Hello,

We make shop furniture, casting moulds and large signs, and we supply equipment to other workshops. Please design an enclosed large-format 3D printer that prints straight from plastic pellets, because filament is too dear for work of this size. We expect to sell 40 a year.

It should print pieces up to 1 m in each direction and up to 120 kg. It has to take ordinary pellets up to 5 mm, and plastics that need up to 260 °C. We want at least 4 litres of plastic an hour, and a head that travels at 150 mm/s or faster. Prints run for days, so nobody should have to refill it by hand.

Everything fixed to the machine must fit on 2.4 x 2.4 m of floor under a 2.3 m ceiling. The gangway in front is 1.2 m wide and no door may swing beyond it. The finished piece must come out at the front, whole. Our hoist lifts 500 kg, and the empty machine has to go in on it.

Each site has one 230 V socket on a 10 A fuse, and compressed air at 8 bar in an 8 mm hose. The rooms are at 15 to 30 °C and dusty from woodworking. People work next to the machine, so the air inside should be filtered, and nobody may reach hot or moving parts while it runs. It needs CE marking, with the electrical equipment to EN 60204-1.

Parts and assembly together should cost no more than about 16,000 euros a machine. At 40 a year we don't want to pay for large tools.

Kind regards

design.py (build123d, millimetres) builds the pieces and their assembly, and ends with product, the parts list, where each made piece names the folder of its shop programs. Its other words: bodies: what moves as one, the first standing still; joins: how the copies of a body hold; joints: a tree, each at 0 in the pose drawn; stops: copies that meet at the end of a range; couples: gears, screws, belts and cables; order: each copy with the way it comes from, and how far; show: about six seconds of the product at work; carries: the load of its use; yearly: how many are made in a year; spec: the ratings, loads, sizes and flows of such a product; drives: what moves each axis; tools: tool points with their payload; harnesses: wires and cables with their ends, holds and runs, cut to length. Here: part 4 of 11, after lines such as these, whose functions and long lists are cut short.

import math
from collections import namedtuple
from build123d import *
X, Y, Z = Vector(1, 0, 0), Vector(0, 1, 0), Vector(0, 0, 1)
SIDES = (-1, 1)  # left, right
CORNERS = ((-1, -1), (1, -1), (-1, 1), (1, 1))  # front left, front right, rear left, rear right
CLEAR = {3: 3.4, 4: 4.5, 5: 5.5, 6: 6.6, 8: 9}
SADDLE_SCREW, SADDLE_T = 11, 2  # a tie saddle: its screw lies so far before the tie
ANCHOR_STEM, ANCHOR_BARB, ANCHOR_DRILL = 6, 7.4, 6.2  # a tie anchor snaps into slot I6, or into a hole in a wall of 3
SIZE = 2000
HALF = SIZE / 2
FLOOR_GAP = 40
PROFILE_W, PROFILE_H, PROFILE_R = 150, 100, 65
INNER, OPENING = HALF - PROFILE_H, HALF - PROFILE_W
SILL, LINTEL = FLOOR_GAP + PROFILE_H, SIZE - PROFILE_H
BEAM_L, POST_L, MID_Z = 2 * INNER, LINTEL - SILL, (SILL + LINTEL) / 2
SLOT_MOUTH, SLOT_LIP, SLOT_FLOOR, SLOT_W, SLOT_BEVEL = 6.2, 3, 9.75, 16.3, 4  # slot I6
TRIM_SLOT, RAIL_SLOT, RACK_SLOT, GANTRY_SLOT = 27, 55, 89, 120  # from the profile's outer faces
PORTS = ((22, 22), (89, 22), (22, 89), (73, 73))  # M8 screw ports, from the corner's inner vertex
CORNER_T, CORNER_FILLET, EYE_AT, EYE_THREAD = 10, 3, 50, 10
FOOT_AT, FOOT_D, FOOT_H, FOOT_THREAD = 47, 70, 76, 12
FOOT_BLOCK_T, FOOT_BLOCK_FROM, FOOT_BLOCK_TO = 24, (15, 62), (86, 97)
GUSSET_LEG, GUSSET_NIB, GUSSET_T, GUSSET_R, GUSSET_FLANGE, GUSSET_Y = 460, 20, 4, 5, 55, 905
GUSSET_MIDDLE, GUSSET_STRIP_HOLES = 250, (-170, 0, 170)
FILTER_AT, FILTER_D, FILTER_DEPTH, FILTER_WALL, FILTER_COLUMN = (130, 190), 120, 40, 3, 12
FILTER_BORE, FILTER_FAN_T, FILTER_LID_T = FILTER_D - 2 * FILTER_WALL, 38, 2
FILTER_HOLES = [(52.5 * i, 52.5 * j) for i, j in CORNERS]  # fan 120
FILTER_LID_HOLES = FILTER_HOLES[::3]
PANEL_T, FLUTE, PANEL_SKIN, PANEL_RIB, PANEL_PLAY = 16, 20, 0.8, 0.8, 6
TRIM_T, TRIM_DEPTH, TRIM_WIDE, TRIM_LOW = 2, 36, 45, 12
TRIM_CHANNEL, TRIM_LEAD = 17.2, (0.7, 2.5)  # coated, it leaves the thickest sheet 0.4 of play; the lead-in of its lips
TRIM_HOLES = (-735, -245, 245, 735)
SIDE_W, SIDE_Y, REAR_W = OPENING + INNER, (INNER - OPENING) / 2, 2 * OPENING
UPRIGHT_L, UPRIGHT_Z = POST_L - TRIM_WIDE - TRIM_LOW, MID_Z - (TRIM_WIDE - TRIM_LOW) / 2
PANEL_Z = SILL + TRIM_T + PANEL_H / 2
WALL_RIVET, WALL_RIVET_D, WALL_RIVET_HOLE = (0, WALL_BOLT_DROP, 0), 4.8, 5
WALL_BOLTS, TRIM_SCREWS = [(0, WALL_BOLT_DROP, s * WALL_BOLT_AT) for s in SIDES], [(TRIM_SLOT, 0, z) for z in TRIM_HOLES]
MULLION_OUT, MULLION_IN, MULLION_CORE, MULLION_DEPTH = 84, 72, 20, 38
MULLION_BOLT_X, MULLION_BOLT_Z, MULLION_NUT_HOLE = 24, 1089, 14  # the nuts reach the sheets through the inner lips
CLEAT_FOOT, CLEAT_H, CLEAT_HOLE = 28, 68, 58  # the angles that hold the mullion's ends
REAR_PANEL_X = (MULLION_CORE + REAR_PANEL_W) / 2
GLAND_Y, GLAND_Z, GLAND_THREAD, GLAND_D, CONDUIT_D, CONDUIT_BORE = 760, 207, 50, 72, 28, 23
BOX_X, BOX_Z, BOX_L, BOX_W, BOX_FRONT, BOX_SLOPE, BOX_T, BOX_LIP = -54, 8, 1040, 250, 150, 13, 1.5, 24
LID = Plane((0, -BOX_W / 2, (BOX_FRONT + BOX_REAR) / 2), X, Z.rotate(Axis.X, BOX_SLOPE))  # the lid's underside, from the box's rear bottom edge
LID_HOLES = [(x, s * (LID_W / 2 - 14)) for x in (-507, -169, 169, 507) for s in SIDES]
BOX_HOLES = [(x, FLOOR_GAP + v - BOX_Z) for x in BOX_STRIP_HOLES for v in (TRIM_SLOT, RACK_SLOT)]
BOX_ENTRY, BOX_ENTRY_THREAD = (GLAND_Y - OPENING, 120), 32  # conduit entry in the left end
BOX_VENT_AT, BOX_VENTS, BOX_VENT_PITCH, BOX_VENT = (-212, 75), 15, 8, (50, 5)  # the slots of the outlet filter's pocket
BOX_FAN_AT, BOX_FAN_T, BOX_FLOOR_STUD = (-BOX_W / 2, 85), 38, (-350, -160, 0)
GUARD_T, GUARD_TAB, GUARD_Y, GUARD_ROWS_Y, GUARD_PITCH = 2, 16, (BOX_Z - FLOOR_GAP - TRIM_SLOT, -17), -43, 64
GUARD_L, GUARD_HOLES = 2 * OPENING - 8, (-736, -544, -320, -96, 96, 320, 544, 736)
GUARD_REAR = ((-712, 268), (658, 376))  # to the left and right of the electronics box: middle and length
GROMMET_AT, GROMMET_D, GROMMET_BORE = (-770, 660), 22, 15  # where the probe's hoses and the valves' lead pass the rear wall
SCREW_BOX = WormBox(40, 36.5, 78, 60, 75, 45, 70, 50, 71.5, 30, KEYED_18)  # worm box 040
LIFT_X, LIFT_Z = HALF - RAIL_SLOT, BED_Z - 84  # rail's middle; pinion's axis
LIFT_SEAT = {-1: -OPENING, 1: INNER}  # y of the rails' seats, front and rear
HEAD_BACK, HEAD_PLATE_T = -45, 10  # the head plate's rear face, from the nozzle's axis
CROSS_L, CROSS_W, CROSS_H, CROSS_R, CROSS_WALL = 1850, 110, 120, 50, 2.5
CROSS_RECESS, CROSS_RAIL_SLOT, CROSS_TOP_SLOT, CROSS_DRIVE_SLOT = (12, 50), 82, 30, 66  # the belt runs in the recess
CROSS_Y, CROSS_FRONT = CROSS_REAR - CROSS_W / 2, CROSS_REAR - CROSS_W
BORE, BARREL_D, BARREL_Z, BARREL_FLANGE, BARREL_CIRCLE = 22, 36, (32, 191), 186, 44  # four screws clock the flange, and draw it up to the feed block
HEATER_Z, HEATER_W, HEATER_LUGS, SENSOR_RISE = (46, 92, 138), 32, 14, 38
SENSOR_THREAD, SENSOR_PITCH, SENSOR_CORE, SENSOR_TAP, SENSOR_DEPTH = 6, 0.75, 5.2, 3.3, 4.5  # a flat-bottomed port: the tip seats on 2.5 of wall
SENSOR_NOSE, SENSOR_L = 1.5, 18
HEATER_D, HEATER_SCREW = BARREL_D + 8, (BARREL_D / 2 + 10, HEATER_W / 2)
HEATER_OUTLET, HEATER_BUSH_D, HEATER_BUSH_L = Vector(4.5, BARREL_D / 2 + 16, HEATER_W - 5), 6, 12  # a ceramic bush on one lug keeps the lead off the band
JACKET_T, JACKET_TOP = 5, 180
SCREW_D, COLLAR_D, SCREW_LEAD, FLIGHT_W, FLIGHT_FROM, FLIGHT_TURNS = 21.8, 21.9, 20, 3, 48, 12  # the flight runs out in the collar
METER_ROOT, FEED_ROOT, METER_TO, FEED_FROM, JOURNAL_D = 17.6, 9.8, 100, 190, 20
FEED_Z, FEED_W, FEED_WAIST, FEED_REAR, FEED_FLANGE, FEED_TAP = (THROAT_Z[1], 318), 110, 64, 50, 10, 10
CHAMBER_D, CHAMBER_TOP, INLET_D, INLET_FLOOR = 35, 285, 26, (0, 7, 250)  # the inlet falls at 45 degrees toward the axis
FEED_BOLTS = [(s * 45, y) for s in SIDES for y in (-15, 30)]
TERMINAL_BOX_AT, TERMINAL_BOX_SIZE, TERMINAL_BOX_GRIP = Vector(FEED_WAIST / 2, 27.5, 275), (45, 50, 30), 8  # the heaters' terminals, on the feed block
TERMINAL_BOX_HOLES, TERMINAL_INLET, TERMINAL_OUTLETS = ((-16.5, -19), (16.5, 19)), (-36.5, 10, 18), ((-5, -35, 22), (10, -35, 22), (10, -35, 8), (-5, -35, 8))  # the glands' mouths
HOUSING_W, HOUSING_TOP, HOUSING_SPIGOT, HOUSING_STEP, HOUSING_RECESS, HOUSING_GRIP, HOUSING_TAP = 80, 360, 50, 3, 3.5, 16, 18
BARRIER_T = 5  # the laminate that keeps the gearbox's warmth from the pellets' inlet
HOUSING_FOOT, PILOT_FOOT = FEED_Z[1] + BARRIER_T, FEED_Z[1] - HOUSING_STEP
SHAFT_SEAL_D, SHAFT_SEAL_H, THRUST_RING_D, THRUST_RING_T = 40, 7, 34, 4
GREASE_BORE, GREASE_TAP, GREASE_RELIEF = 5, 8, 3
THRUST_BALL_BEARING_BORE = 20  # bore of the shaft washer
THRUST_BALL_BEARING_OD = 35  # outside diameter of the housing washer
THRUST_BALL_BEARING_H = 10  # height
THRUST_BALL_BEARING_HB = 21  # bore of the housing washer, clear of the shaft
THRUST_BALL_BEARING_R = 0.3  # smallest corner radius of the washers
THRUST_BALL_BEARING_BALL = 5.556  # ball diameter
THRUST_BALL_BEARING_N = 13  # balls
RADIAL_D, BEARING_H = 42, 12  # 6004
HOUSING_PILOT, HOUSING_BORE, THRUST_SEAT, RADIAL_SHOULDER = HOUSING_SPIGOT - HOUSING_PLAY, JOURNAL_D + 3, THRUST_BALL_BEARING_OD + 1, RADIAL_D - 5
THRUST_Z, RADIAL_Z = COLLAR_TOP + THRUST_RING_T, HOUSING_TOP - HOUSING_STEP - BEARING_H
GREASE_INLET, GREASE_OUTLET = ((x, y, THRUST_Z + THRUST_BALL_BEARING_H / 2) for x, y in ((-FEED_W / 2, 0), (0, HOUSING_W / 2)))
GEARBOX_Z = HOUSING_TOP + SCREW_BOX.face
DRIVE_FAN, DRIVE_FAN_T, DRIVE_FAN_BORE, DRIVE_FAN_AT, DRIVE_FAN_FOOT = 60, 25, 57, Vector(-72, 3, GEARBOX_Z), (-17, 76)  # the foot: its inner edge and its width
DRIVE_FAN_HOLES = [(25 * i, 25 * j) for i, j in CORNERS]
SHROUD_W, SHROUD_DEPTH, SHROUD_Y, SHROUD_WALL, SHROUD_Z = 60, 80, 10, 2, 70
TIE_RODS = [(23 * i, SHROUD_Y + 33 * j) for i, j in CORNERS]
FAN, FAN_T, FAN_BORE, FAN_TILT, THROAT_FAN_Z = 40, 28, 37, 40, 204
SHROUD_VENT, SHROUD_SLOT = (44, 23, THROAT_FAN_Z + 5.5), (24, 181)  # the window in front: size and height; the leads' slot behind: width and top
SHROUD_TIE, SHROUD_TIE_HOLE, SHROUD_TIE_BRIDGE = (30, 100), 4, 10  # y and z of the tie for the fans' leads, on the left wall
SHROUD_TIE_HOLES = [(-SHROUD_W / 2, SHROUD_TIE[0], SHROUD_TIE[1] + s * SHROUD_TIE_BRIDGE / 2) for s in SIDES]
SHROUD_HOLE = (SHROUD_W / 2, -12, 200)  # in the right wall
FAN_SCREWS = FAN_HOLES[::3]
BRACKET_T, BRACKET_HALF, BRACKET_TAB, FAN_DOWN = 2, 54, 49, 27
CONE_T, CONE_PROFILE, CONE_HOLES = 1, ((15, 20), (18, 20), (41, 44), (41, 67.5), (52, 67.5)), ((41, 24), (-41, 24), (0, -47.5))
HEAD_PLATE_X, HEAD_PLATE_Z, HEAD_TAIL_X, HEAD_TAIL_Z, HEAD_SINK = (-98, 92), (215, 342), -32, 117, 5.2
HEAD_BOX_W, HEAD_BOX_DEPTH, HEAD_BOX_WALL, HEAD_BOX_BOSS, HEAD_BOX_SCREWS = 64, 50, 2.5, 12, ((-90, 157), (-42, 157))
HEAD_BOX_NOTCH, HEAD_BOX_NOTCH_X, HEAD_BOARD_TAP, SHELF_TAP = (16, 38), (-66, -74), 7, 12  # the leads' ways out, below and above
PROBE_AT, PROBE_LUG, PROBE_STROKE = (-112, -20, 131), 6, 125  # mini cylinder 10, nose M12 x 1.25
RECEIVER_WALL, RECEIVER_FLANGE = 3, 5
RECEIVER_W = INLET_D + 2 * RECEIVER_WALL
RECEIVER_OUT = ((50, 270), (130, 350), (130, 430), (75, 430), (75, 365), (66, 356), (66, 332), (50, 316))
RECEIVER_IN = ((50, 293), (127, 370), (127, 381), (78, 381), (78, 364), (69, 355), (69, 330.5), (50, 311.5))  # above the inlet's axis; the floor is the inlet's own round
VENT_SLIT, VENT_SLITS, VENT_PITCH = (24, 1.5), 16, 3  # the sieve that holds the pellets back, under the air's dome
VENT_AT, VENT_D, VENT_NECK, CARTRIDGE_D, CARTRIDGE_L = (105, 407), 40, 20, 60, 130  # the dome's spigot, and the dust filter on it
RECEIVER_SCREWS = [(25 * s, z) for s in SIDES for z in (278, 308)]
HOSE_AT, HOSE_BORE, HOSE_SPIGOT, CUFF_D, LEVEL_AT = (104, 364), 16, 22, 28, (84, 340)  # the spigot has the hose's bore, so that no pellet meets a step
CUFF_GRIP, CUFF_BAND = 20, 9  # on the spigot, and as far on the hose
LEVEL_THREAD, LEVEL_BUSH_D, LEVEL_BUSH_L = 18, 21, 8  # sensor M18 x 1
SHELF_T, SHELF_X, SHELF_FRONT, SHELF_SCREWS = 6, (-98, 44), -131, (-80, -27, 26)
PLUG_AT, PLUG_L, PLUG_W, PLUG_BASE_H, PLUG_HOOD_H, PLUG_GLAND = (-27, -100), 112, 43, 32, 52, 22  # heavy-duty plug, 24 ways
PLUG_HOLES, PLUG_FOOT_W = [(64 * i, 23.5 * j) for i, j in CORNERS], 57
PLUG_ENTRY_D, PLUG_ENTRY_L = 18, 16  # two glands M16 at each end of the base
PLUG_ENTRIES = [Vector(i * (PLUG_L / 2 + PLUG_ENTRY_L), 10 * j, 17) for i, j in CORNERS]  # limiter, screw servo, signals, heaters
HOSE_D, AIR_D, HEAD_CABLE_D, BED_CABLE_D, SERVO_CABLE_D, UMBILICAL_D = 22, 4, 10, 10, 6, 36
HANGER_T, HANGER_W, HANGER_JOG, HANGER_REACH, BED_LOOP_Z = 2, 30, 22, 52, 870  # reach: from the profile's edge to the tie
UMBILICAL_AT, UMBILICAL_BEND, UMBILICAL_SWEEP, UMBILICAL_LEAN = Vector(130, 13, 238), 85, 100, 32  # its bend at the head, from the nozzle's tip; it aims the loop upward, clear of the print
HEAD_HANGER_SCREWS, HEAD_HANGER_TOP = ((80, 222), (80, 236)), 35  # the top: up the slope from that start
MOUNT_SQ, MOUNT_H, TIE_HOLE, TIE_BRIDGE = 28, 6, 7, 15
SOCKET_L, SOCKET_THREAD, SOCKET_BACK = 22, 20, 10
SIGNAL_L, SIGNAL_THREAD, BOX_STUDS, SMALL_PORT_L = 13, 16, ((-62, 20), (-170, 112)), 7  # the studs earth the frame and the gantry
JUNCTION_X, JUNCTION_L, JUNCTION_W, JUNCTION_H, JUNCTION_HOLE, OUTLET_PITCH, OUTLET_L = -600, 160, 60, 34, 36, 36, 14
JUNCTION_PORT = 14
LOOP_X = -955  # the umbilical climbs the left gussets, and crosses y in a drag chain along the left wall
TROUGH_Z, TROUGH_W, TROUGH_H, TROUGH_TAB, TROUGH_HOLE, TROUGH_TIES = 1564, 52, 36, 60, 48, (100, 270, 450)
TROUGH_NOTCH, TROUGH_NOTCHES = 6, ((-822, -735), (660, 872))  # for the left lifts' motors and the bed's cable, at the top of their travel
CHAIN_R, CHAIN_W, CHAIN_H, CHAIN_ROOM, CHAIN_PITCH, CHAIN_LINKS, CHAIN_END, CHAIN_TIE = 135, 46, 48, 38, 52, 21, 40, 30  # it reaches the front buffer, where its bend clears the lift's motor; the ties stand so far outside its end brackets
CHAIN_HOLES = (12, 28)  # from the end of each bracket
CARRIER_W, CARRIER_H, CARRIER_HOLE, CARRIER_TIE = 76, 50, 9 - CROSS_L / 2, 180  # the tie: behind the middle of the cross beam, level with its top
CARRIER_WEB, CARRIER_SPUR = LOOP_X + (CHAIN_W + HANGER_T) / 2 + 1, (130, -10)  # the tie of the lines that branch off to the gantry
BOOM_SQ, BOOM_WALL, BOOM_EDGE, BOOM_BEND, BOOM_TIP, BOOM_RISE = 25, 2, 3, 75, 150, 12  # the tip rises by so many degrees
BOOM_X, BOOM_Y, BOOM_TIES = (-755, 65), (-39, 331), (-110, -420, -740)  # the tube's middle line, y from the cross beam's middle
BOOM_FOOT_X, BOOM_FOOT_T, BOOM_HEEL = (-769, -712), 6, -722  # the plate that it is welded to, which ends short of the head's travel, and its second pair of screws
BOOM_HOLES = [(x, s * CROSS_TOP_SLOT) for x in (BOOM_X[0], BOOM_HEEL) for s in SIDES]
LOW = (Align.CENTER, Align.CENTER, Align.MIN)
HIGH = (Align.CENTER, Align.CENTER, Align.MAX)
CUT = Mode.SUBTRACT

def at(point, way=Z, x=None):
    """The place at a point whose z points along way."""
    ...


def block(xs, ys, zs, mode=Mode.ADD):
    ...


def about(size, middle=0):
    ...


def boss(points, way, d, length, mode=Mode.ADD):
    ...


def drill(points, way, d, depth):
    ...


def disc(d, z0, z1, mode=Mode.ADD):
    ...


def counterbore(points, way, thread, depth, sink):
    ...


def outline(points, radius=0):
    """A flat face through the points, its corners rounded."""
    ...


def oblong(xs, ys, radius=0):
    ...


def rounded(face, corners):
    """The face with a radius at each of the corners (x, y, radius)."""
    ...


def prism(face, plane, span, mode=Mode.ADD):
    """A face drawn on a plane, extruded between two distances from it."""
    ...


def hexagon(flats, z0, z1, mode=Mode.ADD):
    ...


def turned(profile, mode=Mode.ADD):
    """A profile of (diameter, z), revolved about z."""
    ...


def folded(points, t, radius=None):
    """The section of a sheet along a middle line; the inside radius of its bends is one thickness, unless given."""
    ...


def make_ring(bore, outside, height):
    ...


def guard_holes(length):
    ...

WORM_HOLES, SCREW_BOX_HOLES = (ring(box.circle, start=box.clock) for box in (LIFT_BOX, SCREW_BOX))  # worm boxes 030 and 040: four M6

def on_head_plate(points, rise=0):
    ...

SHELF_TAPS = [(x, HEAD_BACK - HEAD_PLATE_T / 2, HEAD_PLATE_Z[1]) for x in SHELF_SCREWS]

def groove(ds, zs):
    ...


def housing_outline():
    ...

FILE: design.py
def make_bearing_housing():
    low, high = HOUSING_FOOT, HOUSING_TOP
    with BuildPart() as housing:
        prism(housing_outline(), Plane.XY, (low, high))
        disc(HOUSING_PILOT, PILOT_FOOT, low)
        disc(SHAFT_SEAL_D, PILOT_FOOT, PILOT_FOOT + SHAFT_SEAL_H, CUT)
        disc(THRUST_SEAT, PILOT_FOOT, THRUST_Z + THRUST_BALL_BEARING_H, CUT)
        disc(HOUSING_BORE, low, high, CUT)
        disc(RADIAL_SHOULDER, RADIAL_Z - 1, high, CUT)  # the shoulder touches the outer ring only
        disc(RADIAL_D, RADIAL_Z, high, CUT)
        disc(SCREW_BOX.spigot, high - HOUSING_STEP, high, CUT)  # worm box 040 spigot
        counterbore([(x, y, low) for x, y in SCREW_BOX_HOLES], Z, 6, high - low, high - low - HOUSING_GRIP)
        drill([(x, y, low) for x, y in FEED_BOLTS], Z, 6, HOUSING_TAP)
        drill([GREASE_INLET], X, GREASE_BORE, FEED_W / 2)
        drill([GREASE_INLET], X, 6, GREASE_TAP)
        drill([GREASE_OUTLET], -Y, GREASE_RELIEF, HOUSING_W / 2)  # spent grease leaves here, and doesn't lift the seal
    return housing.part


def make_heat_barrier():
    with BuildPart() as plate:
        prism(housing_outline(), Plane.XY, (0, BARRIER_T))
        disc(HOUSING_SPIGOT + 1, 0, BARRIER_T, CUT)
        drill([(x, y, 0) for x, y in FEED_BOLTS], Z, CLEAR[6], BARRIER_T)
    return plate.part


def make_thrust_ring():  # widens the collar's shoulder for the thrust bearing, and stays behind when the screw is drawn
    return make_ring(JOURNAL_D, THRUST_RING_D, THRUST_RING_T)


def make_shaft_seal():  # its lip looks up, toward the grease; the spring left off
    with BuildPart() as seal:
        turned([(COLLAR_D, 0), (SHAFT_SEAL_D, 0), (SHAFT_SEAL_D, SHAFT_SEAL_H), (SHAFT_SEAL_D - 4, SHAFT_SEAL_H), (SHAFT_SEAL_D - 4, 2), (COLLAR_D + 5, 2), (COLLAR_D + 5, 6),
                (COLLAR_D + 2, 6), (COLLAR_D - 0.4, 5), (COLLAR_D + 2, 2), (COLLAR_D, 0.5)])
    return seal.part


def make_grease_nipple():  # DIN 71412 A M6
    with BuildPart() as nipple:
        turned([(0, -5.5), (6, -5.5), (6, 3), (4.5, 5), (6.5, 7), (4.5, 10), (0, 10)])
        hexagon(7, 0, 3)
    return nipple.part


DRIVE_FAN_TAPS, DRIVE_FAN_BOLTS = [DRIVE_FAN_AT + (0, y, z) for y, z in DRIVE_FAN_HOLES[::3]], [(x, y, GEARBOX_Z + SCREW_BOX.face) for x, y in SCREW_BOX_HOLES if x < 0]


def make_drive_fan_bracket():  # on the gearbox's top face
    (edge, width), top, web = DRIVE_FAN_FOOT, GEARBOX_Z + SCREW_BOX.face, DRIVE_FAN_AT.X + BRACKET_T / 2
    with BuildPart() as bracket:
        prism(folded([(edge, top + BRACKET_T / 2), (web, top + BRACKET_T / 2), (web, GEARBOX_Z - DRIVE_FAN / 2 - 3)], BRACKET_T), Plane.XZ, about(width))
        disc(SCREW_BOX.spigot + 2, top, top + BRACKET_T, CUT)
        drill(DRIVE_FAN_BOLTS, Z, CLEAR[6], BRACKET_T)
        drill([DRIVE_FAN_AT], X, DRIVE_FAN_BORE, BRACKET_T)
        drill(DRIVE_FAN_TAPS, X, 4, BRACKET_T)
    return bracket.part


def thrust_ball_bearing_helper(bore, outside):
    with BuildPart() as washer:
        with BuildSketch(Plane.XZ) as section:
            add(oblong((bore / 2, outside / 2), (0, (THRUST_BALL_BEARING_H - 0.55 * THRUST_BALL_BEARING_BALL) / 2)))
            chamfer(section.vertices().group_by(Axis.Y)[0], THRUST_BALL_BEARING_R)
            with Locations(((THRUST_BALL_BEARING_BORE + THRUST_BALL_BEARING_OD) / 4, THRUST_BALL_BEARING_H / 2 + 0.02 * THRUST_BALL_BEARING_BALL - 0.02)):
                Circle(0.52 * THRUST_BALL_BEARING_BALL, mode=CUT)  # the groove that the balls run in
        revolve(axis=Axis.Z)
    return washer.part


def make_thrust_ball_bearing_housing_washer():
    return thrust_ball_bearing_helper(THRUST_BALL_BEARING_HB, THRUST_BALL_BEARING_OD)


def make_thrust_ball_bearing_balls():
    with BuildPart() as balls:
        Cylinder((THRUST_BALL_BEARING_BORE + THRUST_BALL_BEARING_OD) / 4 + 0.58 * THRUST_BALL_BEARING_BALL, 0.35 * THRUST_BALL_BEARING_BALL)  # the cage
        Cylinder((THRUST_BALL_BEARING_BORE + THRUST_BALL_BEARING_OD) / 4 - 0.58 * THRUST_BALL_BEARING_BALL, THRUST_BALL_BEARING_H, mode=Mode.SUBTRACT)
        with PolarLocations((THRUST_BALL_BEARING_BORE + THRUST_BALL_BEARING_OD) / 4, THRUST_BALL_BEARING_N):
            Sphere(THRUST_BALL_BEARING_BALL / 2)
    return Pos(0, 0, THRUST_BALL_BEARING_H / 2) * balls.part


def make_thrust_ball_bearing_shaft_washer():
    return Location((0, 0, THRUST_BALL_BEARING_H), (180, 0, 0)) * thrust_ball_bearing_helper(THRUST_BALL_BEARING_BORE, THRUST_BALL_BEARING_OD - 0.2)

def make_heater():  # clamp lugs and lead outlet toward +y
    with BuildPart() as heater:
        disc(HEATER_D, 0, HEATER_W)
        block(about(HEATER_LUGS), (0, HEATER_OUTLET.Y), (2, HEATER_W - 2))
        disc(BARREL_D, 0, HEATER_W, CUT)
        block(about(4), (0, BARREL_D), (0, HEATER_W), CUT)
        drill([(0, *HEATER_SCREW)], X, CLEAR[4], HEATER_LUGS)
        drill([(0, *HEATER_SCREW)], -X, 4, HEATER_LUGS)
    return heater.part


def make_barrel_jacket():  # stands on the fan bracket; open behind for the heaters' lugs
    with BuildPart() as jacket:
        disc(HEATER_D + 2 * JACKET_T, SHROUD_Z, JACKET_TOP)
        disc(HEATER_D, SHROUD_Z, JACKET_TOP, CUT)
        block(about(SHROUD_SLOT[0]), (0, HEATER_D), (SHROUD_Z, JACKET_TOP), CUT)
    return jacket.part


def make_thermocouple():  # its tip on z = 0
    with BuildPart() as sensor:
        disc(4.5, 0, SENSOR_L)
        disc(SENSOR_THREAD, SENSOR_NOSE, 8)
        hexagon(8, 8, 12)
        disc(SENSOR_THREAD, 12, SENSOR_L)
    return sensor.part


def make_terminal_box():  # its back on z = 0, y upward; a gland for each cable
    width, height, depth = TERMINAL_BOX_SIZE
    with BuildPart() as box:
        for inset, span in ((0, (0, depth - 6.5)), (1, (0, depth)), (0, (depth - 6, depth))):  # body, seal and lid
            prism(oblong(about(width - inset), about(height - inset), 3), Plane.XY, span)
        boss([TERMINAL_INLET], X, 15, 16)
        boss(TERMINAL_OUTLETS, Y, 11, 12)
        counterbore([(x, y, depth) for x, y in TERMINAL_BOX_HOLES], -Z, 4, depth, depth - TERMINAL_BOX_GRIP)
        boss([(-x, y, depth) for x, y in TERMINAL_BOX_HOLES], Z, 6, 1)  # the lid's screws
    return box.part


def shroud_vent():
    """Where the throat's cooling air leaves."""
    return oblong(about(SHROUD_VENT[0]), about(*SHROUD_VENT[1:]), 6)


def shroud_slot():
    return oblong(about(SHROUD_SLOT[0]), (SHROUD_Z - 8, SHROUD_SLOT[1]), 6)


def make_shroud():
    rear = SHROUD_Y + SHROUD_DEPTH / 2
    with BuildPart() as shroud:
        block(about(SHROUD_W), about(SHROUD_DEPTH, SHROUD_Y), (SHROUD_Z, FEED_Z[0]))
        block(about(SHROUD_W - 2 * SHROUD_WALL), about(SHROUD_DEPTH - 2 * SHROUD_WALL, SHROUD_Y), (SHROUD_Z, FEED_Z[0]), CUT)
        prism(shroud_vent(), Plane.XZ, (0, SHROUD_DEPTH), CUT)
        prism(shroud_slot(), Plane.XZ, (-rear, 0), CUT)
        drill([(0, rear, THROAT_FAN_Z)], -Y, FAN_BORE, SHROUD_WALL)
        drill([(x, rear, THROAT_FAN_Z - z) for x, z in FAN_SCREWS], -Y, CLEAR[3], SHROUD_WALL)
        drill(SHROUD_TIE_HOLES, X, SHROUD_TIE_HOLE, SHROUD_WALL)
        drill([SHROUD_HOLE], -X, SHROUD_TIE_HOLE, SHROUD_WALL)
    return shroud.part


def fan_seat(out, aside=0):
    """The place of a fan on top of the bracket's tab that points along out."""
    tilt = math.radians(FAN_TILT)
    down, normal = out * math.cos(tilt) - Z * math.sin(tilt), out * math.sin(tilt) + Z * math.cos(tilt)
    return at(out * BRACKET_HALF + Z * (SHROUD_Z - BRACKET_T / 2) + down * FAN_DOWN + normal * (BRACKET_T / 2) + X * aside, normal, down)


FAN_SEATS = [fan_seat(-X), fan_seat(X), *[fan_seat(-Y, aside) for aside in about(FAN + 1)]]


def make_fan_bracket():
    middle, tilt = SHROUD_Z - BRACKET_T / 2, math.radians(FAN_TILT)
    reach, tip, flat = BRACKET_HALF + BRACKET_TAB * math.cos(tilt), middle - BRACKET_TAB * math.sin(tilt), BRACKET_HALF - 2
    with BuildPart() as bracket:
        prism(oblong(about(2 * flat), about(2 * flat), 5), Plane.XY, (SHROUD_Z - BRACKET_T, SHROUD_Z))
        prism(folded([(-reach, tip), (-BRACKET_HALF, middle), (BRACKET_HALF, middle), (reach, tip)], BRACKET_T), Plane.XZ, about(FAN + 4))
        prism(folded([(-reach, tip), (-BRACKET_HALF, middle), (0, middle)], BRACKET_T), Plane.YZ, about(2 * FAN + 5))
        disc(BARREL_D + 14, 0, SHROUD_Z, CUT)
        prism(oblong(about(28), (0, 38), 3), Plane.XY, (0, SHROUD_Z), CUT)  # round the lowest heater's lugs
        drill([(x, y, SHROUD_Z) for x, y in TIE_RODS], -Z, CLEAR[4], BRACKET_T)
        drill([(x, y, SHROUD_Z) for x, y in CONE_HOLES], -Z, CLEAR[3], BRACKET_T)
        with Locations(*FAN_SEATS):
            Cylinder(FAN_BORE / 2, BRACKET_T, align=HIGH, mode=CUT)
            with Locations(*FAN_SCREWS):
                Cylinder(CLEAR[3] / 2, BRACKET_T, align=HIGH, mode=CUT)
    return bracket.part


def cone_section():
    return folded(CONE_PROFILE, CONE_T, 2 * CONE_T)


def make_heat_cone():
    with BuildPart() as cone:
        revolve(Plane.XZ * cone_section(), Axis.Z)
        drill([(x, y, SHROUD_Z - BRACKET_T) for x, y in CONE_HOLES], -Z, CLEAR[3], CONE_T)
        drill([(x, y, SHROUD_Z - BRACKET_T) for x, y in TIE_RODS[2:]], -Z, CLEAR[4], CONE_T)
    return cone.part


def make_fan(size, depth, bore, holes, screw):  # blows toward -z; frame and rotor as one
    hub = 10 + size / 4
    with BuildPart() as fan:
        prism(oblong(about(size), about(size), 3), Plane.XY, (0, depth))
        disc(bore, 0, depth, CUT)
        drill([(x, y, 0) for x, y in holes], Z, screw + 0.5, depth)
        disc(hub, 0, depth - 2)
        with PolarLocations(0, 2, 0, 180):
            Box(size - 1, size / 16, 2.5, align=LOW)
        with Locations((0, 0, depth - 11)):
            with PolarLocations((bore + hub) / 4 - 2, 7):
                Box((bore - hub) / 2 + 1, 9 + size / 10, 1, rotation=(50, 0, 0))
    return fan.part


def make_receiver():  # pellets drop out of the conveying air, which leaves by the sieve, the dome and the dust filter
    side, top, (back, ceiling), near = RECEIVER_W / 2, RECEIVER_OUT[2][1], RECEIVER_IN[2], RECEIVER_IN[3][0]
    with BuildPart() as gutter:
        boss([INLET_FLOOR], Y + Z, INLET_D, 2 * back)
        block(about(RECEIVER_W), (0, back), (0, ceiling), Mode.INTERSECT)
    with BuildPart() as receiver:
        prism(outline(RECEIVER_OUT), Plane.YZ, about(RECEIVER_W))
        block(about(FEED_WAIST), (FEED_REAR, FEED_REAR + RECEIVER_FLANGE), (RECEIVER_OUT[0][1], RECEIVER_OUT[-1][1]))
        boss([(side, *HOSE_AT)], X, HOSE_D, HOSE_SPIGOT)
        boss([(-side, *LEVEL_AT)], -X, LEVEL_BUSH_D + 5, LEVEL_BUSH_L)
        prism(outline(RECEIVER_IN), Plane.YZ, about(INLET_D), CUT)
        add(gutter.part, mode=CUT)
        drill([(0, *HOSE_AT)], X, HOSE_BORE, side + HOSE_SPIGOT)
        drill([(0, *LEVEL_AT)], -X, LEVEL_THREAD + 0.5, side)
        drill([(-side, *LEVEL_AT)], -X, LEVEL_BUSH_D + 0.1, LEVEL_BUSH_L)
        drill([(x, FEED_REAR, z) for x, z in RECEIVER_SCREWS], Y, CLEAR[4], RECEIVER_FLANGE)
        boss([(-side, *VENT_AT)], -X, VENT_D, VENT_NECK)
        block(about(INLET_D), (near, back), (ceiling + RECEIVER_WALL, top - RECEIVER_WALL), CUT)
        drill([(0, *VENT_AT)], -X, VENT_D - 2 * RECEIVER_WALL, side + VENT_NECK)
        with Locations((0, (near + back) / 2, ceiling + RECEIVER_WALL)):
            with GridLocations(1, VENT_PITCH, 1, VENT_SLITS):
                Box(*VENT_SLIT, RECEIVER_WALL, align=HIGH, mode=CUT)
    return receiver.part


def make_dust_filter():  # z = 0 at the mouth of its rubber neck; the pleats left off
    end = VENT_NECK + CARTRIDGE_L
    with BuildPart() as cartridge:
        disc(VENT_D + 8, 0, VENT_NECK)
        disc(VENT_D + 9.6, *about(CUFF_BAND, VENT_NECK / 2))  # the clip's band
        boss([(-10, VENT_D / 2 + 7.5, VENT_NECK / 2)], X, 8, 20)  # and its worm
        disc(CARTRIDGE_D, VENT_NECK, end)
        groove((CARTRIDGE_D - 3, CARTRIDGE_D), (VENT_NECK + 5, end - 5))
        disc(VENT_D, 0, VENT_NECK, CUT)
        disc(VENT_D - 2 * RECEIVER_WALL, 0, end - 5, CUT)
    return cartridge.part


def make_hose_cuff():  # z = 0 where the hose meets the spigot; a clip on each
    with BuildPart() as cuff:
        disc(CUFF_D, -CUFF_GRIP, CUFF_GRIP)
        for z in about(CUFF_GRIP):
            disc(CUFF_D + 1.6, *about(CUFF_BAND, z))  # the clip's band
            boss([(-9, CUFF_D / 2 + 3.5, z)], X, 8, 20)  # and its worm
        disc(HOSE_D, -CUFF_GRIP, CUFF_GRIP, CUT)
    return cuff.part


def make_level_sensor():  # its face on z = 0
    with BuildPart() as sensor:
        turned([(0, 0), (18, 0), (18, 45), (12, 47), (12, 58), (0, 58)])
    return sensor.part


def make_head_box():  # open toward the head plate; it covers the head board, and its lug carries the probe
    xs, zs = (HEAD_PLATE_X[0], HEAD_PLATE_X[0] + HEAD_BOX_W), (HEAD_TAIL_Z, HEAD_PLATE_Z[0])
    wall, (x, y, z) = HEAD_BOX_WALL, PROBE_AT
    with BuildPart() as box:
        prism(oblong(xs, zs, 6), Plane.XZ, (-HEAD_BACK - HEAD_BOX_DEPTH, -HEAD_BACK))
        prism(oblong((x - 12, xs[0] + 2 * wall), about(26, y), 3), Plane.XY, (z - PROBE_LUG, z))
        prism(oblong((xs[0] + wall, xs[1] - wall), (zs[0] + wall, zs[1] - wall), 6 - wall), Plane.XZ, (wall - HEAD_BACK - HEAD_BOX_DEPTH, -HEAD_BACK), CUT)
        boss(on_head_plate(HEAD_BOX_SCREWS), Y, HEAD_BOX_BOSS, HEAD_BOX_DEPTH - 1)
        drill(on_head_plate(HEAD_BOX_SCREWS), Y, 5, 10)
        for middle, edge in zip(HEAD_BOX_NOTCH_X, zs):
            prism(oblong(about(HEAD_BOX_NOTCH[0], middle), about(2 * HEAD_BOX_NOTCH[1], HEAD_BACK), 6), Plane.XY, about(2 * wall, edge), CUT)
        drill([PROBE_AT], -Z, 12.3, PROBE_LUG)
    return box.part


def make_probe_case():  # the nose's shoulder on z = 0
    with BuildPart() as case:
        turned([(4.1, -16), (12, -16), (12, 0), (15, 0), (15, PROBE_STROKE + 46), (0, PROBE_STROKE + 46), (0, PROBE_STROKE + 22), (10.1, PROBE_STROKE + 22), (10.1, 12), (4.1, 12)])
    return case.part


def make_probe_rod():
    with BuildPart() as rod:
        turned([(0, -28), (2, -28), (4, -26), (4, PROBE_STROKE + 12), (10, PROBE_STROKE + 12), (10, PROBE_STROKE + 22), (0, PROBE_STROKE + 22)])
    return rod.part


def shelf_outline():
    return oblong(SHELF_X, (SHELF_FRONT, HEAD_BACK + 2), 4)


def make_plug_shelf():  # z = 0 on the head plate's top edge
    with BuildPart() as shelf:
        prism(shelf_outline(), Plane.XY, (0, SHELF_T))
        drill([(x, y, 0) for x, y, _ in SHELF_TAPS], Z, CLEAR[4], SHELF_T)
        drill([(PLUG_AT[0] + x, PLUG_AT[1] + y, 0) for x, y in PLUG_HOLES], Z, 4, SHELF_T)
    return shelf.part


def make_plug_base():
    with BuildPart() as base:
        prism(oblong(about(PLUG_L + 28), about(PLUG_FOOT_W), 4), Plane.XY, (0, 5))
        boss(PLUG_ENTRIES[::2], X, PLUG_ENTRY_D, PLUG_L + 2 * PLUG_ENTRY_L)
        prism(oblong(about(PLUG_L), about(PLUG_W), 5), Plane.XY, (0, PLUG_BASE_H))
        drill([(x, y, 0) for x, y in PLUG_HOLES], Z, CLEAR[4], 5)
        for i, j in CORNERS:  # cheeks of the two latches
            prism(oblong(about(18, 42 * i), (12, PLUG_BASE_H + 14), 6), Plane.XZ, about(3, j * (PLUG_W + 3) / 2))
        for s in SIDES:  # the rib between them
            block(about(2 * 42), about(3, s * (PLUG_W + 3) / 2), (PLUG_BASE_H - 10, PLUG_BASE_H - 5))
    return base.part


def make_plug_hood():  # the cable leaves toward +x
    with BuildPart() as hood:
        prism(oblong(about(PLUG_L), about(PLUG_W), 5), Plane.XY, (0, PLUG_HOOD_H))
        fillet(hood.edges().group_by(Axis.Z)[-1], 4)
        boss([(42 * s, -PLUG_W / 2 - 4, 18) for s in SIDES], Y, 8, PLUG_W + 8)
        boss([(PLUG_L / 2, 0, PLUG_GLAND)], X, 30, PLUG_GLAND)
    return hood.part


# ======== Holds and sockets of the moving lines ========
HANGER_ARM = Plane(UMBILICAL_AT, X, (-Y).rotate(Axis.X, -UMBILICAL_LEAN))  # the plane of the umbilical's bend; it leans toward the pellet hose's spigot
HANGER_TIES = [Plane(HANGER_ARM.location * Location((UMBILICAL_BEND, 0, 0), angle) * Pos(-UMBILICAL_BEND, 0, 0)) for angle in (0, UMBILICAL_SWEEP)]  # x across the bundle


def make_head_hanger():  # its curved arm turns the umbilical to the right, into the x loop
    foot, (x, low), sheet = HEAD_BACK + HANGER_T / 2, HEAD_HANGER_SCREWS[0], (UMBILICAL_D + HANGER_T) / 2
    knee, top = (HANGER_ARM.from_local_coords((0, up, sheet)) for up in (0, HEAD_HANGER_TOP))
    with BuildPart() as hanger:
        prism(folded([(foot, low - 9), (foot, knee.Z), (knee.Y, knee.Z), (top.Y, top.Z)], HANGER_T), Plane.YZ, about(HANGER_W, x))
        with BuildSketch(HANGER_ARM.offset(sheet)):
            with BuildLine() as middle:
                CenterArc((UMBILICAL_BEND, 0), UMBILICAL_BEND, 180, UMBILICAL_SWEEP)
            SlotArc(middle.edge(), HANGER_W)
            add(oblong(about(HANGER_W), (0, HEAD_HANGER_TOP)))
            add(oblong((x - UMBILICAL_AT.X, 0), (HEAD_HANGER_TOP - HANGER_W, HEAD_HANGER_TOP)))
        extrude(amount=HANGER_T / 2, both=True)
        drill([(a, HEAD_BACK, b) for a, b in HEAD_HANGER_SCREWS], Y, CLEAR[4], HANGER_T)
        drill([seat.from_local_coords((across, 0, UMBILICAL_D / 2)) for seat in HANGER_TIES for across in about(TIE_BRIDGE)], HANGER_ARM.z_dir, TIE_HOLE, HANGER_T)
    return hanger.part


def make_frame_hanger():  # z = 0 on a profile's inner face, x = 0 at its edge
    foot, tab = HANGER_T / 2, HANGER_JOG - HANGER_T / 2
    with BuildPart() as hanger:
        prism(folded([(RAIL_SLOT - PROFILE_H - 8, foot), (0, foot), (0, tab), (HANGER_REACH + TIE_BRIDGE, tab)], HANGER_T), Plane.XZ, about(HANGER_W))
        drill([(slot - PROFILE_H, 0, 0) for slot in (RAIL_SLOT, RACK_SLOT)], Z, CLEAR[5], HANGER_T)
        drill([(x, 0, HANGER_JOG) for x in about(TIE_BRIDGE, HANGER_REACH)], -Z, TIE_HOLE, HANGER_T)
    return hanger.part


CHAIN_ENDS = (TROUGH_TIES[0] - CHAIN_TIE, CROSS_Y + CARRIER_TIE - CHAIN_TIE)  # y of the fixed and of the moving end
CHAIN_L, CHAIN_SCREWS = CHAIN_LINKS * CHAIN_PITCH + 2 * CHAIN_END, [(0, CHAIN_ENDS[0] - y, 0) for y in CHAIN_HOLES]
CHAIN_BEND = Vector(0, (sum(CHAIN_ENDS) + math.pi * CHAIN_R - CHAIN_L) / 2, CHAIN_H / 2 + CHAIN_R)


def chain_band(height):
    """The side view of a band along the chain's middle line."""
    with BuildSketch() as band:
        with Locations((CHAIN_BEND.Y, CHAIN_BEND.Z)):
            Circle(CHAIN_R + height / 2)
            Circle(CHAIN_R - height / 2, mode=CUT)
            Rectangle(2 * CHAIN_R, 4 * CHAIN_R, align=(Align.MIN, Align.CENTER), mode=CUT)
        for s, y in zip(SIDES, CHAIN_ENDS):
            add(oblong((CHAIN_BEND.Y, y), about(height, CHAIN_BEND.Z + s * CHAIN_R)))
    return band.sketch


def chain_station(along):
    """The place on the chain's middle line, so far from its fixed end."""
    lower = CHAIN_ENDS[0] - CHAIN_BEND.Y
    arc = min(max(along - lower, 0), math.pi * CHAIN_R)
    return Location(CHAIN_BEND, (-math.degrees(arc / CHAIN_R), 0, 0)) * Pos(0, lower + arc - along, -CHAIN_R)


def make_drag_chain():  # z = 0 on the trough's floor; its links as one piece, and the two screws that hold its moving end on the carrier left off
    with BuildPart() as chain:
        prism(chain_band(CHAIN_H), Plane.YZ, about(CHAIN_W))
        prism(chain_band(CHAIN_ROOM), Plane.YZ, about(CHAIN_ROOM), CUT)
        with Locations(*[chain_station(CHAIN_END + (k + 0.5) * CHAIN_PITCH) for k in range(CHAIN_LINKS)]):
            Box(CHAIN_ROOM, CHAIN_PITCH / 2, CHAIN_H + 4, mode=CUT)  # between the cross bars
        drill(CHAIN_SCREWS, Z, 5, CHAIN_H / 2)
        drill([(0, CHAIN_ENDS[1] - y, CHAIN_BEND.Z + CHAIN_R) for y in CHAIN_HOLES], X, 5, CHAIN_W / 2)
    return chain.part


def make_umbilical_trough():  # from post to post; the drag chain unrolls on its floor, which lies on z = 0
    (near, far), t, relief = LIFT_SEAT.values(), HANGER_T / 2, TRIM_LOW + 2
    side, slot = TROUGH_W / 2 - t, -LIFT_X - LOOP_X
    with BuildPart() as trough:
        prism(folded([(-side, TROUGH_H), (-side, -t), (TROUGH_NOTCH, -t)], HANGER_T), Plane.XZ, (relief - far, -relief - near))
        prism(folded([(0, -t), (side, -t), (side, TROUGH_H)], HANGER_T), Plane.XZ, (-TROUGH_NOTCHES[1][0], -TROUGH_NOTCHES[0][1]))
        prism(folded([(near + t, TROUGH_TAB), (near + t, -t), (far - t, -t), (far - t, TROUGH_TAB)], HANGER_T), Plane.YZ, (-7, TROUGH_W / 2 - 2.5 * HANGER_T))
        for span in TROUGH_NOTCHES:
            block((TROUGH_NOTCH, TROUGH_W), span, (-HANGER_T, 0), CUT)
        drill([(slot, near, TROUGH_HOLE)], Y, CLEAR[5], far - near)
        drill([(x, y, 0) for x in about(TIE_BRIDGE) for y in TROUGH_TIES], -Z, TIE_HOLE, HANGER_T)
        drill(CHAIN_SCREWS, -Z, CLEAR[5], HANGER_T)
    return trough.part


def make_umbilical_carrier():  # z = 0 on the cross beam, x from the machine's middle; its arm tows the drag chain
    foot, web = HANGER_T / 2, CARRIER_WEB
    (neck, tip), (low, high) = about(HANGER_W, CARRIER_TIE), about(HANGER_W)
    arm = outline([(CARRIER_W / 2, -CARRIER_H), (tip, low), (tip, high), (neck, high), (CARRIER_W / 2, -3 * HANGER_T)])
    with BuildPart() as carrier:
        prism(folded([(CARRIER_HOLE + 8, foot), (web, foot), (web, -CARRIER_H)], HANGER_T), Plane.XZ, about(CARRIER_W))
        prism(rounded(arm, [(tip, low, 6), (tip, high, 6)]), Plane.YZ, about(HANGER_T, web))
        drill([(CARRIER_HOLE, s * CROSS_TOP_SLOT, 0) for s in SIDES], Z, CLEAR[5], HANGER_T)
        drill([(web - foot, y, z) for y, middle in ((CARRIER_TIE, 0), CARRIER_SPUR) for z in about(TIE_BRIDGE, middle)], X, TIE_HOLE, HANGER_T)
        drill([(web - foot, CARRIER_TIE - CHAIN_TIE - y, 0) for y in CHAIN_HOLES], X, CLEAR[5], HANGER_T)
    return carrier.part


BOOM_END = Plane((BOOM_X[1], BOOM_Y[1], BOOM_SQ / 2), X, Z).rotated((0, -BOOM_RISE, 0))  # x along the tip


def boom_foot_outline():
    return oblong(BOOM_FOOT_X, (BOOM_Y[0], CROSS_W / 2), 3)


def make_boom_foot():  # placed like the carrier
    with BuildPart() as foot:
        prism(boom_foot_outline(), Plane.XY, (0, BOOM_FOOT_T))
        drill([(x, y, 0) for x, y in BOOM_HOLES], Z, CLEAR[5], BOOM_FOOT_T)
    return foot.part


def make_umbilical_boom():  # a bent square tube, z = 0 on its foot; it brings the umbilical behind the head's way to the fixed end of the x loop
    left, (near, far), z = BOOM_X[0], BOOM_Y, BOOM_SQ / 2
    with BuildPart() as boom:
        with BuildLine():
            FilletPolyline((left, near, z), (left, far, z), BOOM_END.origin, BOOM_END.origin + BOOM_END.x_dir * BOOM_TIP, radius=BOOM_BEND)
        with BuildSketch(Plane((left, near, z), X, Y)):
            RectangleRounded(BOOM_SQ, BOOM_SQ, BOOM_EDGE)
            offset(amount=-BOOM_WALL, mode=CUT)
        sweep()
        counterbore([(left, s * CROSS_TOP_SLOT, BOOM_SQ) for s in SIDES], -Z, 5, BOOM_SQ, BOOM_WALL)
    return boom.part


def tie_bridge(xs, width):
    prism(oblong(xs, about(width), 3), Plane.XY, (0, SADDLE_T))
    block(about(12), about(12), (0, MOUNT_H))
    block(about(6), about(12), (SADDLE_T, MOUNT_H - 2), CUT)


def make_tie_mount():
    with BuildPart() as mount:
        tie_bridge(about(MOUNT_SQ), MOUNT_SQ)
    return mount.part


def make_tie_saddle():
    with BuildPart() as saddle:
        tie_bridge((-SADDLE_SCREW - 7, 8), 16)
        drill([(-SADDLE_SCREW, 0, 0)], Z, CLEAR[4], SADDLE_T)
    return saddle.part


def make_tie_anchor():
    with BuildPart() as anchor:
        turned([(0, 0), (ANCHOR_STEM, 0), (ANCHOR_STEM, -SLOT_LIP), (ANCHOR_BARB, -SLOT_LIP), (4, -8), (0, -8)])
        block(about(ANCHOR_BARB), about(2), (-8, 0), CUT)  # the slit lets its barbs give
        tie_bridge(about(20), 16)
    return anchor.part


def make_box_socket():  # z = 0 on the box's outer face
    with BuildPart() as socket:
        turned([(0, -SOCKET_BACK), (SOCKET_THREAD, -SOCKET_BACK), (SOCKET_THREAD, 0), (23, 0), (23, SOCKET_L), (0, SOCKET_L)])
        hexagon(27, 0, 5)
    return socket.part


def make_signal_socket():  # z = 0 on the panel's outer face
    with BuildPart() as socket:
        turned([(0, -9), (SIGNAL_THREAD, -9), (SIGNAL_THREAD, 0), (12, 0), (12, SIGNAL_L), (0, SIGNAL_L)])
        hexagon(19, 0, 4)
    return socket.part


def make_junction_box():  # its inlet toward -x, an outlet for each lift on top, those for tilt sensor and lights toward +x
    with BuildPart() as box:
        prism(oblong(about(JUNCTION_L), about(JUNCTION_W), 5), Plane.XY, (0, JUNCTION_H))
        prism(oblong(about(24), about(2 * JUNCTION_HOLE + 12), 4), Plane.XY, (0, 4))
        drill([(0, s * JUNCTION_HOLE, 0) for s in SIDES], Z, CLEAR[4], 4)
        boss([(-JUNCTION_L / 2, 0, JUNCTION_H / 2)], -X, 23, SOCKET_L)
        boss([(JUNCTION_L / 2, s * JUNCTION_PORT, JUNCTION_H / 2) for s in SIDES], X, 8, SMALL_PORT_L)
        with Locations((0, 0, JUNCTION_H)):
            with GridLocations(OUTLET_PITCH, 1, 4, 1):
                Cylinder(8, OUTLET_L, align=LOW)
    return box.part


# ======== Where the copies stand ========
PLACES, SCREWS = {"Slot nut": []}, {}


def place(name, *places):
    PLACES[name] = list(places)


def screws(name, size, places):
    PLACES[name], SCREWS[name] = list(places), size


def slot_screws(name, size, grip, seats):
    """Screws with a slot nut each. A seat lies on the profile's face, its x along the slot."""
    screws(name, size, [seat * Pos(0, 0, grip) for seat in seats])
    PLACES["Slot nut"] += [seat * Pos(0, 0, -SLOT_LIP) for seat in seats]


def nuts(name, screw, grip):
    PLACES[name] = on(screw, at((0, 0, -grip), -Z))


def on(names, *offsets):
    """Places that lie alike on each copy of the named pieces."""
    return [p * offset for name in names.split(", ") for p in PLACES[name] for offset in offsets or [Location()]]


def lying(point, x, y):
    return at(point, x.cross(y), x)


def pattern(points, z):
    return [Pos(x, y, z) for x, y in points]


# Frame. Beams: bottom front, rear, left, right, then the same on top.
place("Beam", *[lying(out * HALF + Z * z, -out, up) for z, up in ((FLOOR_GAP, Z), (SIZE, -Z)) for out in (-Y, Y, -X, X)])
POSTS = [lying((i * HALF, j * HALF, MID_Z), *((Y, X * -i) if j < 0 else (X * -i, -Y))) for i, j in CORNERS]
place("Post", *POSTS[:2], POSTS[3])
place("Service post", POSTS[2])
place("Corner", *[at((i * INNER, j * INNER, z), Z * k, X * i if i * j * k > 0 else Y * j) for z, k in ((SILL, -1), (LINTEL, 1)) for i, j in CORNERS])
place("Eye bolt", *[p * Location((EYE_AT, EYE_AT, CORNER_T), 45 if p.position.Z > MID_Z else 135) for p in PLACES["Corner"]])
place("Foot block", *[lying((i * INNER, j * (INNER + CORNER_T + FOOT_BLOCK_T / 2), SILL), X * i, -Z) for i, j in CORNERS])
place("Foot", *[Pos(p.position.X, p.position.Y, 0) for p in on("Foot block", Pos(FOOT_AT, 0, 0))])
place("Foot nut", *on("Foot block", at((FOOT_AT, FOOT_BLOCK_TO[1], 0), Y)))
screws("Post screw", "ISO7380 M8x30", on("Corner", *pattern(PORTS, CORNER_T)))
for name, z, k, side_ports in (("Base screw", SILL, -1, PORTS[:2]), ("Crown screw", LINTEL, 1, PORTS)):
    screws(name, "ISO7380 M8x30", [at((i * (INNER + CORNER_T), j * (INNER + a), z + k * c), X * i) for i, j in CORNERS for a, c in PORTS]
           + [at((i * (INNER + a), j * (INNER + CORNER_T), z + k * c), Y * j) for i, j in CORNERS for a, c in side_ports])
screws("Foot block screw", "ISO4762 M8x55", [at((i * (INNER + a), j * (INNER + CORNER_T + FOOT_BLOCK_T), SILL - c), Y * j) for i, j in CORNERS for a, c in PORTS[2:]])
GUSSETS = [at((i * OPENING, GUSSET_Y, z), Y, X * -i if i * k > 0 else Z * k) for z, k in ((SILL, 1), (LINTEL, -1)) for i in SIDES]
place("Gusset", *GUSSETS[:3])
place("Filter gusset", GUSSETS[3])
GUSSET_ROW = HALF - RAIL_SLOT - GUSSET_Y
GUSSET_SEATS = on("Gusset, Filter gusset", at((GUSSET_MIDDLE, 0, GUSSET_ROW), Y, X), at((0, GUSSET_MIDDLE, GUSSET_ROW), X, Y))
screws("Gusset screw", "ISO4762 M5x12", [seat * Pos(x, 0, GUSSET_T) for seat in GUSSET_SEATS for x in GUSSET_STRIP_HOLES])
place("Gusset nut strip", *[seat * Pos(0, 0, -SLOT_LIP) for seat in GUSSET_SEATS if abs(seat.position.X) < OPENING - GUSSET_NIB])
place("Post nut strip", *[at((i * (OPENING + SLOT_LIP), HALF - RAIL_SLOT, MID_Z), X * -i, Z) for i in SIDES])
GUARD_SEATS = [lying(out * OPENING + Z * (FLOOR_GAP + TRIM_SLOT), Z.cross(-out), Z) for out in (-Y, X, -X, Y)]  # front, right, left, rear
place("Floor guard", *GUARD_SEATS[:2])
place("Left floor guard", GUARD_SEATS[2])
place("Rear left floor guard", GUARD_SEATS[3] * Pos(GUARD_REAR[0][0], 0, 0))
place("Rear right floor guard", GUARD_SEATS[3] * Pos(GUARD_REAR[1][0], 0, 0))
slot_screws("Guard screw", "ISO7380 M5x10", GUARD_T, on("Floor guard, Left floor guard", *[Pos(x, 0, 0) for x in GUARD_HOLES])
            + [guard * Pos(x, 0, 0) for guard, (_, length) in zip(on("Rear left floor guard, Rear right floor guard"), GUARD_REAR) for x in guard_holes(length)])

# Fume filter.
place("Filter drum", *on("Filter gusset", at((*FILTER_AT, 0), -Z, Y)))
place("Carbon bag", *on("Filter drum"))
place("Filter lid", *on("Filter drum", Pos(0, 0, FILTER_DEPTH)))
place("Filter insert", *on("Filter drum", *[at((x, y, 0), -Z) for x, y in FILTER_HOLES], *pattern(FILTER_LID_HOLES, FILTER_DEPTH)))
place("Thumb screw", *on("Filter lid", *pattern(FILTER_LID_HOLES, FILTER_LID_T)))
place("Filter fan", *on("Filter drum", Pos(0, 0, -GUSSET_T - FILTER_FAN_T)))
screws("Filter fan screw", "ISO4762 M4x50", on("Filter fan", *[at((x, y, 0), -Z) for x, y in FILTER_HOLES]))

# Walls: left, right, rear; and the roof.
PANEL_AT = HALF - TRIM_T - PANEL_T / 2
place("Left wall", lying((-PANEL_AT, SIDE_Y, PANEL_Z), Y, Z))
place("Right wall", lying((PANEL_AT, SIDE_Y, PANEL_Z), Y, Z))
place("Rear left wall", lying((-REAR_PANEL_X, PANEL_AT, PANEL_Z), -X, Z))
place("Rear wall", lying((REAR_PANEL_X, PANEL_AT, PANEL_Z), X, Z))
place("Wall grommet", at((GROMMET_AT[0], PANEL_AT, GROMMET_AT[1]), Y))
place("Roof", Pos(0, 0, SIZE - TRIM_T - TRIM_CHANNEL + PANEL_T / 2))
place("Mullion", Pos(0, HALF, UPRIGHT_Z))
place("Side head trim", *[lying((i * HALF, SIDE_Y, LINTEL), X * -i, -Z) for i in SIDES])
place("Side sill trim", *[lying((i * HALF, SIDE_Y, SILL), X * -i, Z) for i in SIDES])
place("Rear head trim", lying((0, HALF, LINTEL), -Y, -Z))
place("Rear sill trim", lying((0, HALF, SILL), -Y, Z))
place("Upright trim", *[lying((i * HALF, LIFT_SEAT[j], UPRIGHT_Z), X * -i, Y * -j) for i in SIDES for j in SIDES], *[lying((i * OPENING, HALF, UPRIGHT_Z), -Y, X * -i) for i in SIDES])
place("Roof trim", *[lying(out * OPENING + Z * SIZE, -Z, -out) for out in (-Y, Y, -X, X)])
TRIMS = "Side head trim, Side sill trim, Rear head trim, Rear sill trim, Upright trim, Roof trim"
screws("Trim screw", "ISO7380 M5x10", on(TRIMS, *[at((TRIM_SLOT, TRIM_T, z), Y, Z) for z in TRIM_HOLES]))
TRIM_STRIP = at((TRIM_SLOT, -SLOT_LIP, 0), Y, Z)
place("Trim nut strip", *on("Side head trim, Side sill trim, Rear head trim, Rear sill trim, Roof trim", TRIM_STRIP))
place("Upright nut strip", *[at(p.position, Plane(p).z_dir, Z) for p in on("Upright trim", TRIM_STRIP)])
screws("Wall bolt", "ISO7380 M5x12", on("Side head trim", *[at(p, -X) for p in WALL_BOLTS]))
nuts("Wall nut", "Wall bolt", TRIM_T + PANEL_T)
place("Wall rivet", *on("Side head trim", at(WALL_RIVET, -X)))

screws("Mullion bolt", "ISO7380 M5x12", [at((i * MULLION_BOLT_X, HALF, MULLION_BOLT_Z), Y) for i in SIDES])
nuts("Mullion nut", "Mullion bolt", TRIM_T + PANEL_T)
place("Mullion cleat", *[at((0, HALF - MULLION_DEPTH, z), up, -Y) for z, up in ((SILL, Z), (LINTEL, -Z))])
screws("Mullion screw", "ISO7380 M4x8", on("Mullion cleat", at((HANGER_T, 0, CLEAT_HOLE), X)))
slot_screws("Cleat screw", "ISO7380 M5x10", HANGER_T, on("Mullion cleat", at((RAIL_SLOT - MULLION_DEPTH, 0, 0), Z, Y)))

# Electronics box, and the conduit that brings the services to it.
place("Box body", Pos(BOX_X, OPENING, BOX_Z))
place("Left box end", *on("Box body", lying((-BOX_L / 2 - BOX_T, 0, 0), Y, Z)))
place("Right box end", *on("Box body", lying((BOX_L / 2, 0, 0), Y, Z)))
place("Box lid", *on("Box body", LID.location))
screws("Lid screw", "ISO7380 M4x8", on("Box lid", *pattern(LID_HOLES, BOX_T)))
nuts("Lid nut", "Lid screw", 2 * BOX_T)
screws("Box screw", "ISO7380 M5x10", on("Box body", *[at((x, -BOX_T, z), -Y, X) for x, z in BOX_HOLES]))
place("Box nut strip", *on("Box body", *[at((x, SLOT_LIP, z), -Y, X) for x, z in BOX_HOLES if x == 0]))
place("Wall gland", at((TRIM_T + PANEL_T - HALF, GLAND_Y, GLAND_Z), X))
nuts("Wall gland nut", "Wall gland", PANEL_T)
place("Box gland", *on("Left box end", at((*BOX_ENTRY, 0), -Z)))
nuts("Box gland nut", "Box gland", BOX_T)
place("Conduit", Pos(PLACES["Wall gland"][0].position))
place("Box fan", *on("Right box end", at((*BOX_FAN_AT, 0), -Z, Y)))
place("Outlet pocket", *on("Left box end", at((*BOX_VENT_AT, 0), -Z, -X)))
place("Outlet mat", *on("Outlet pocket"))
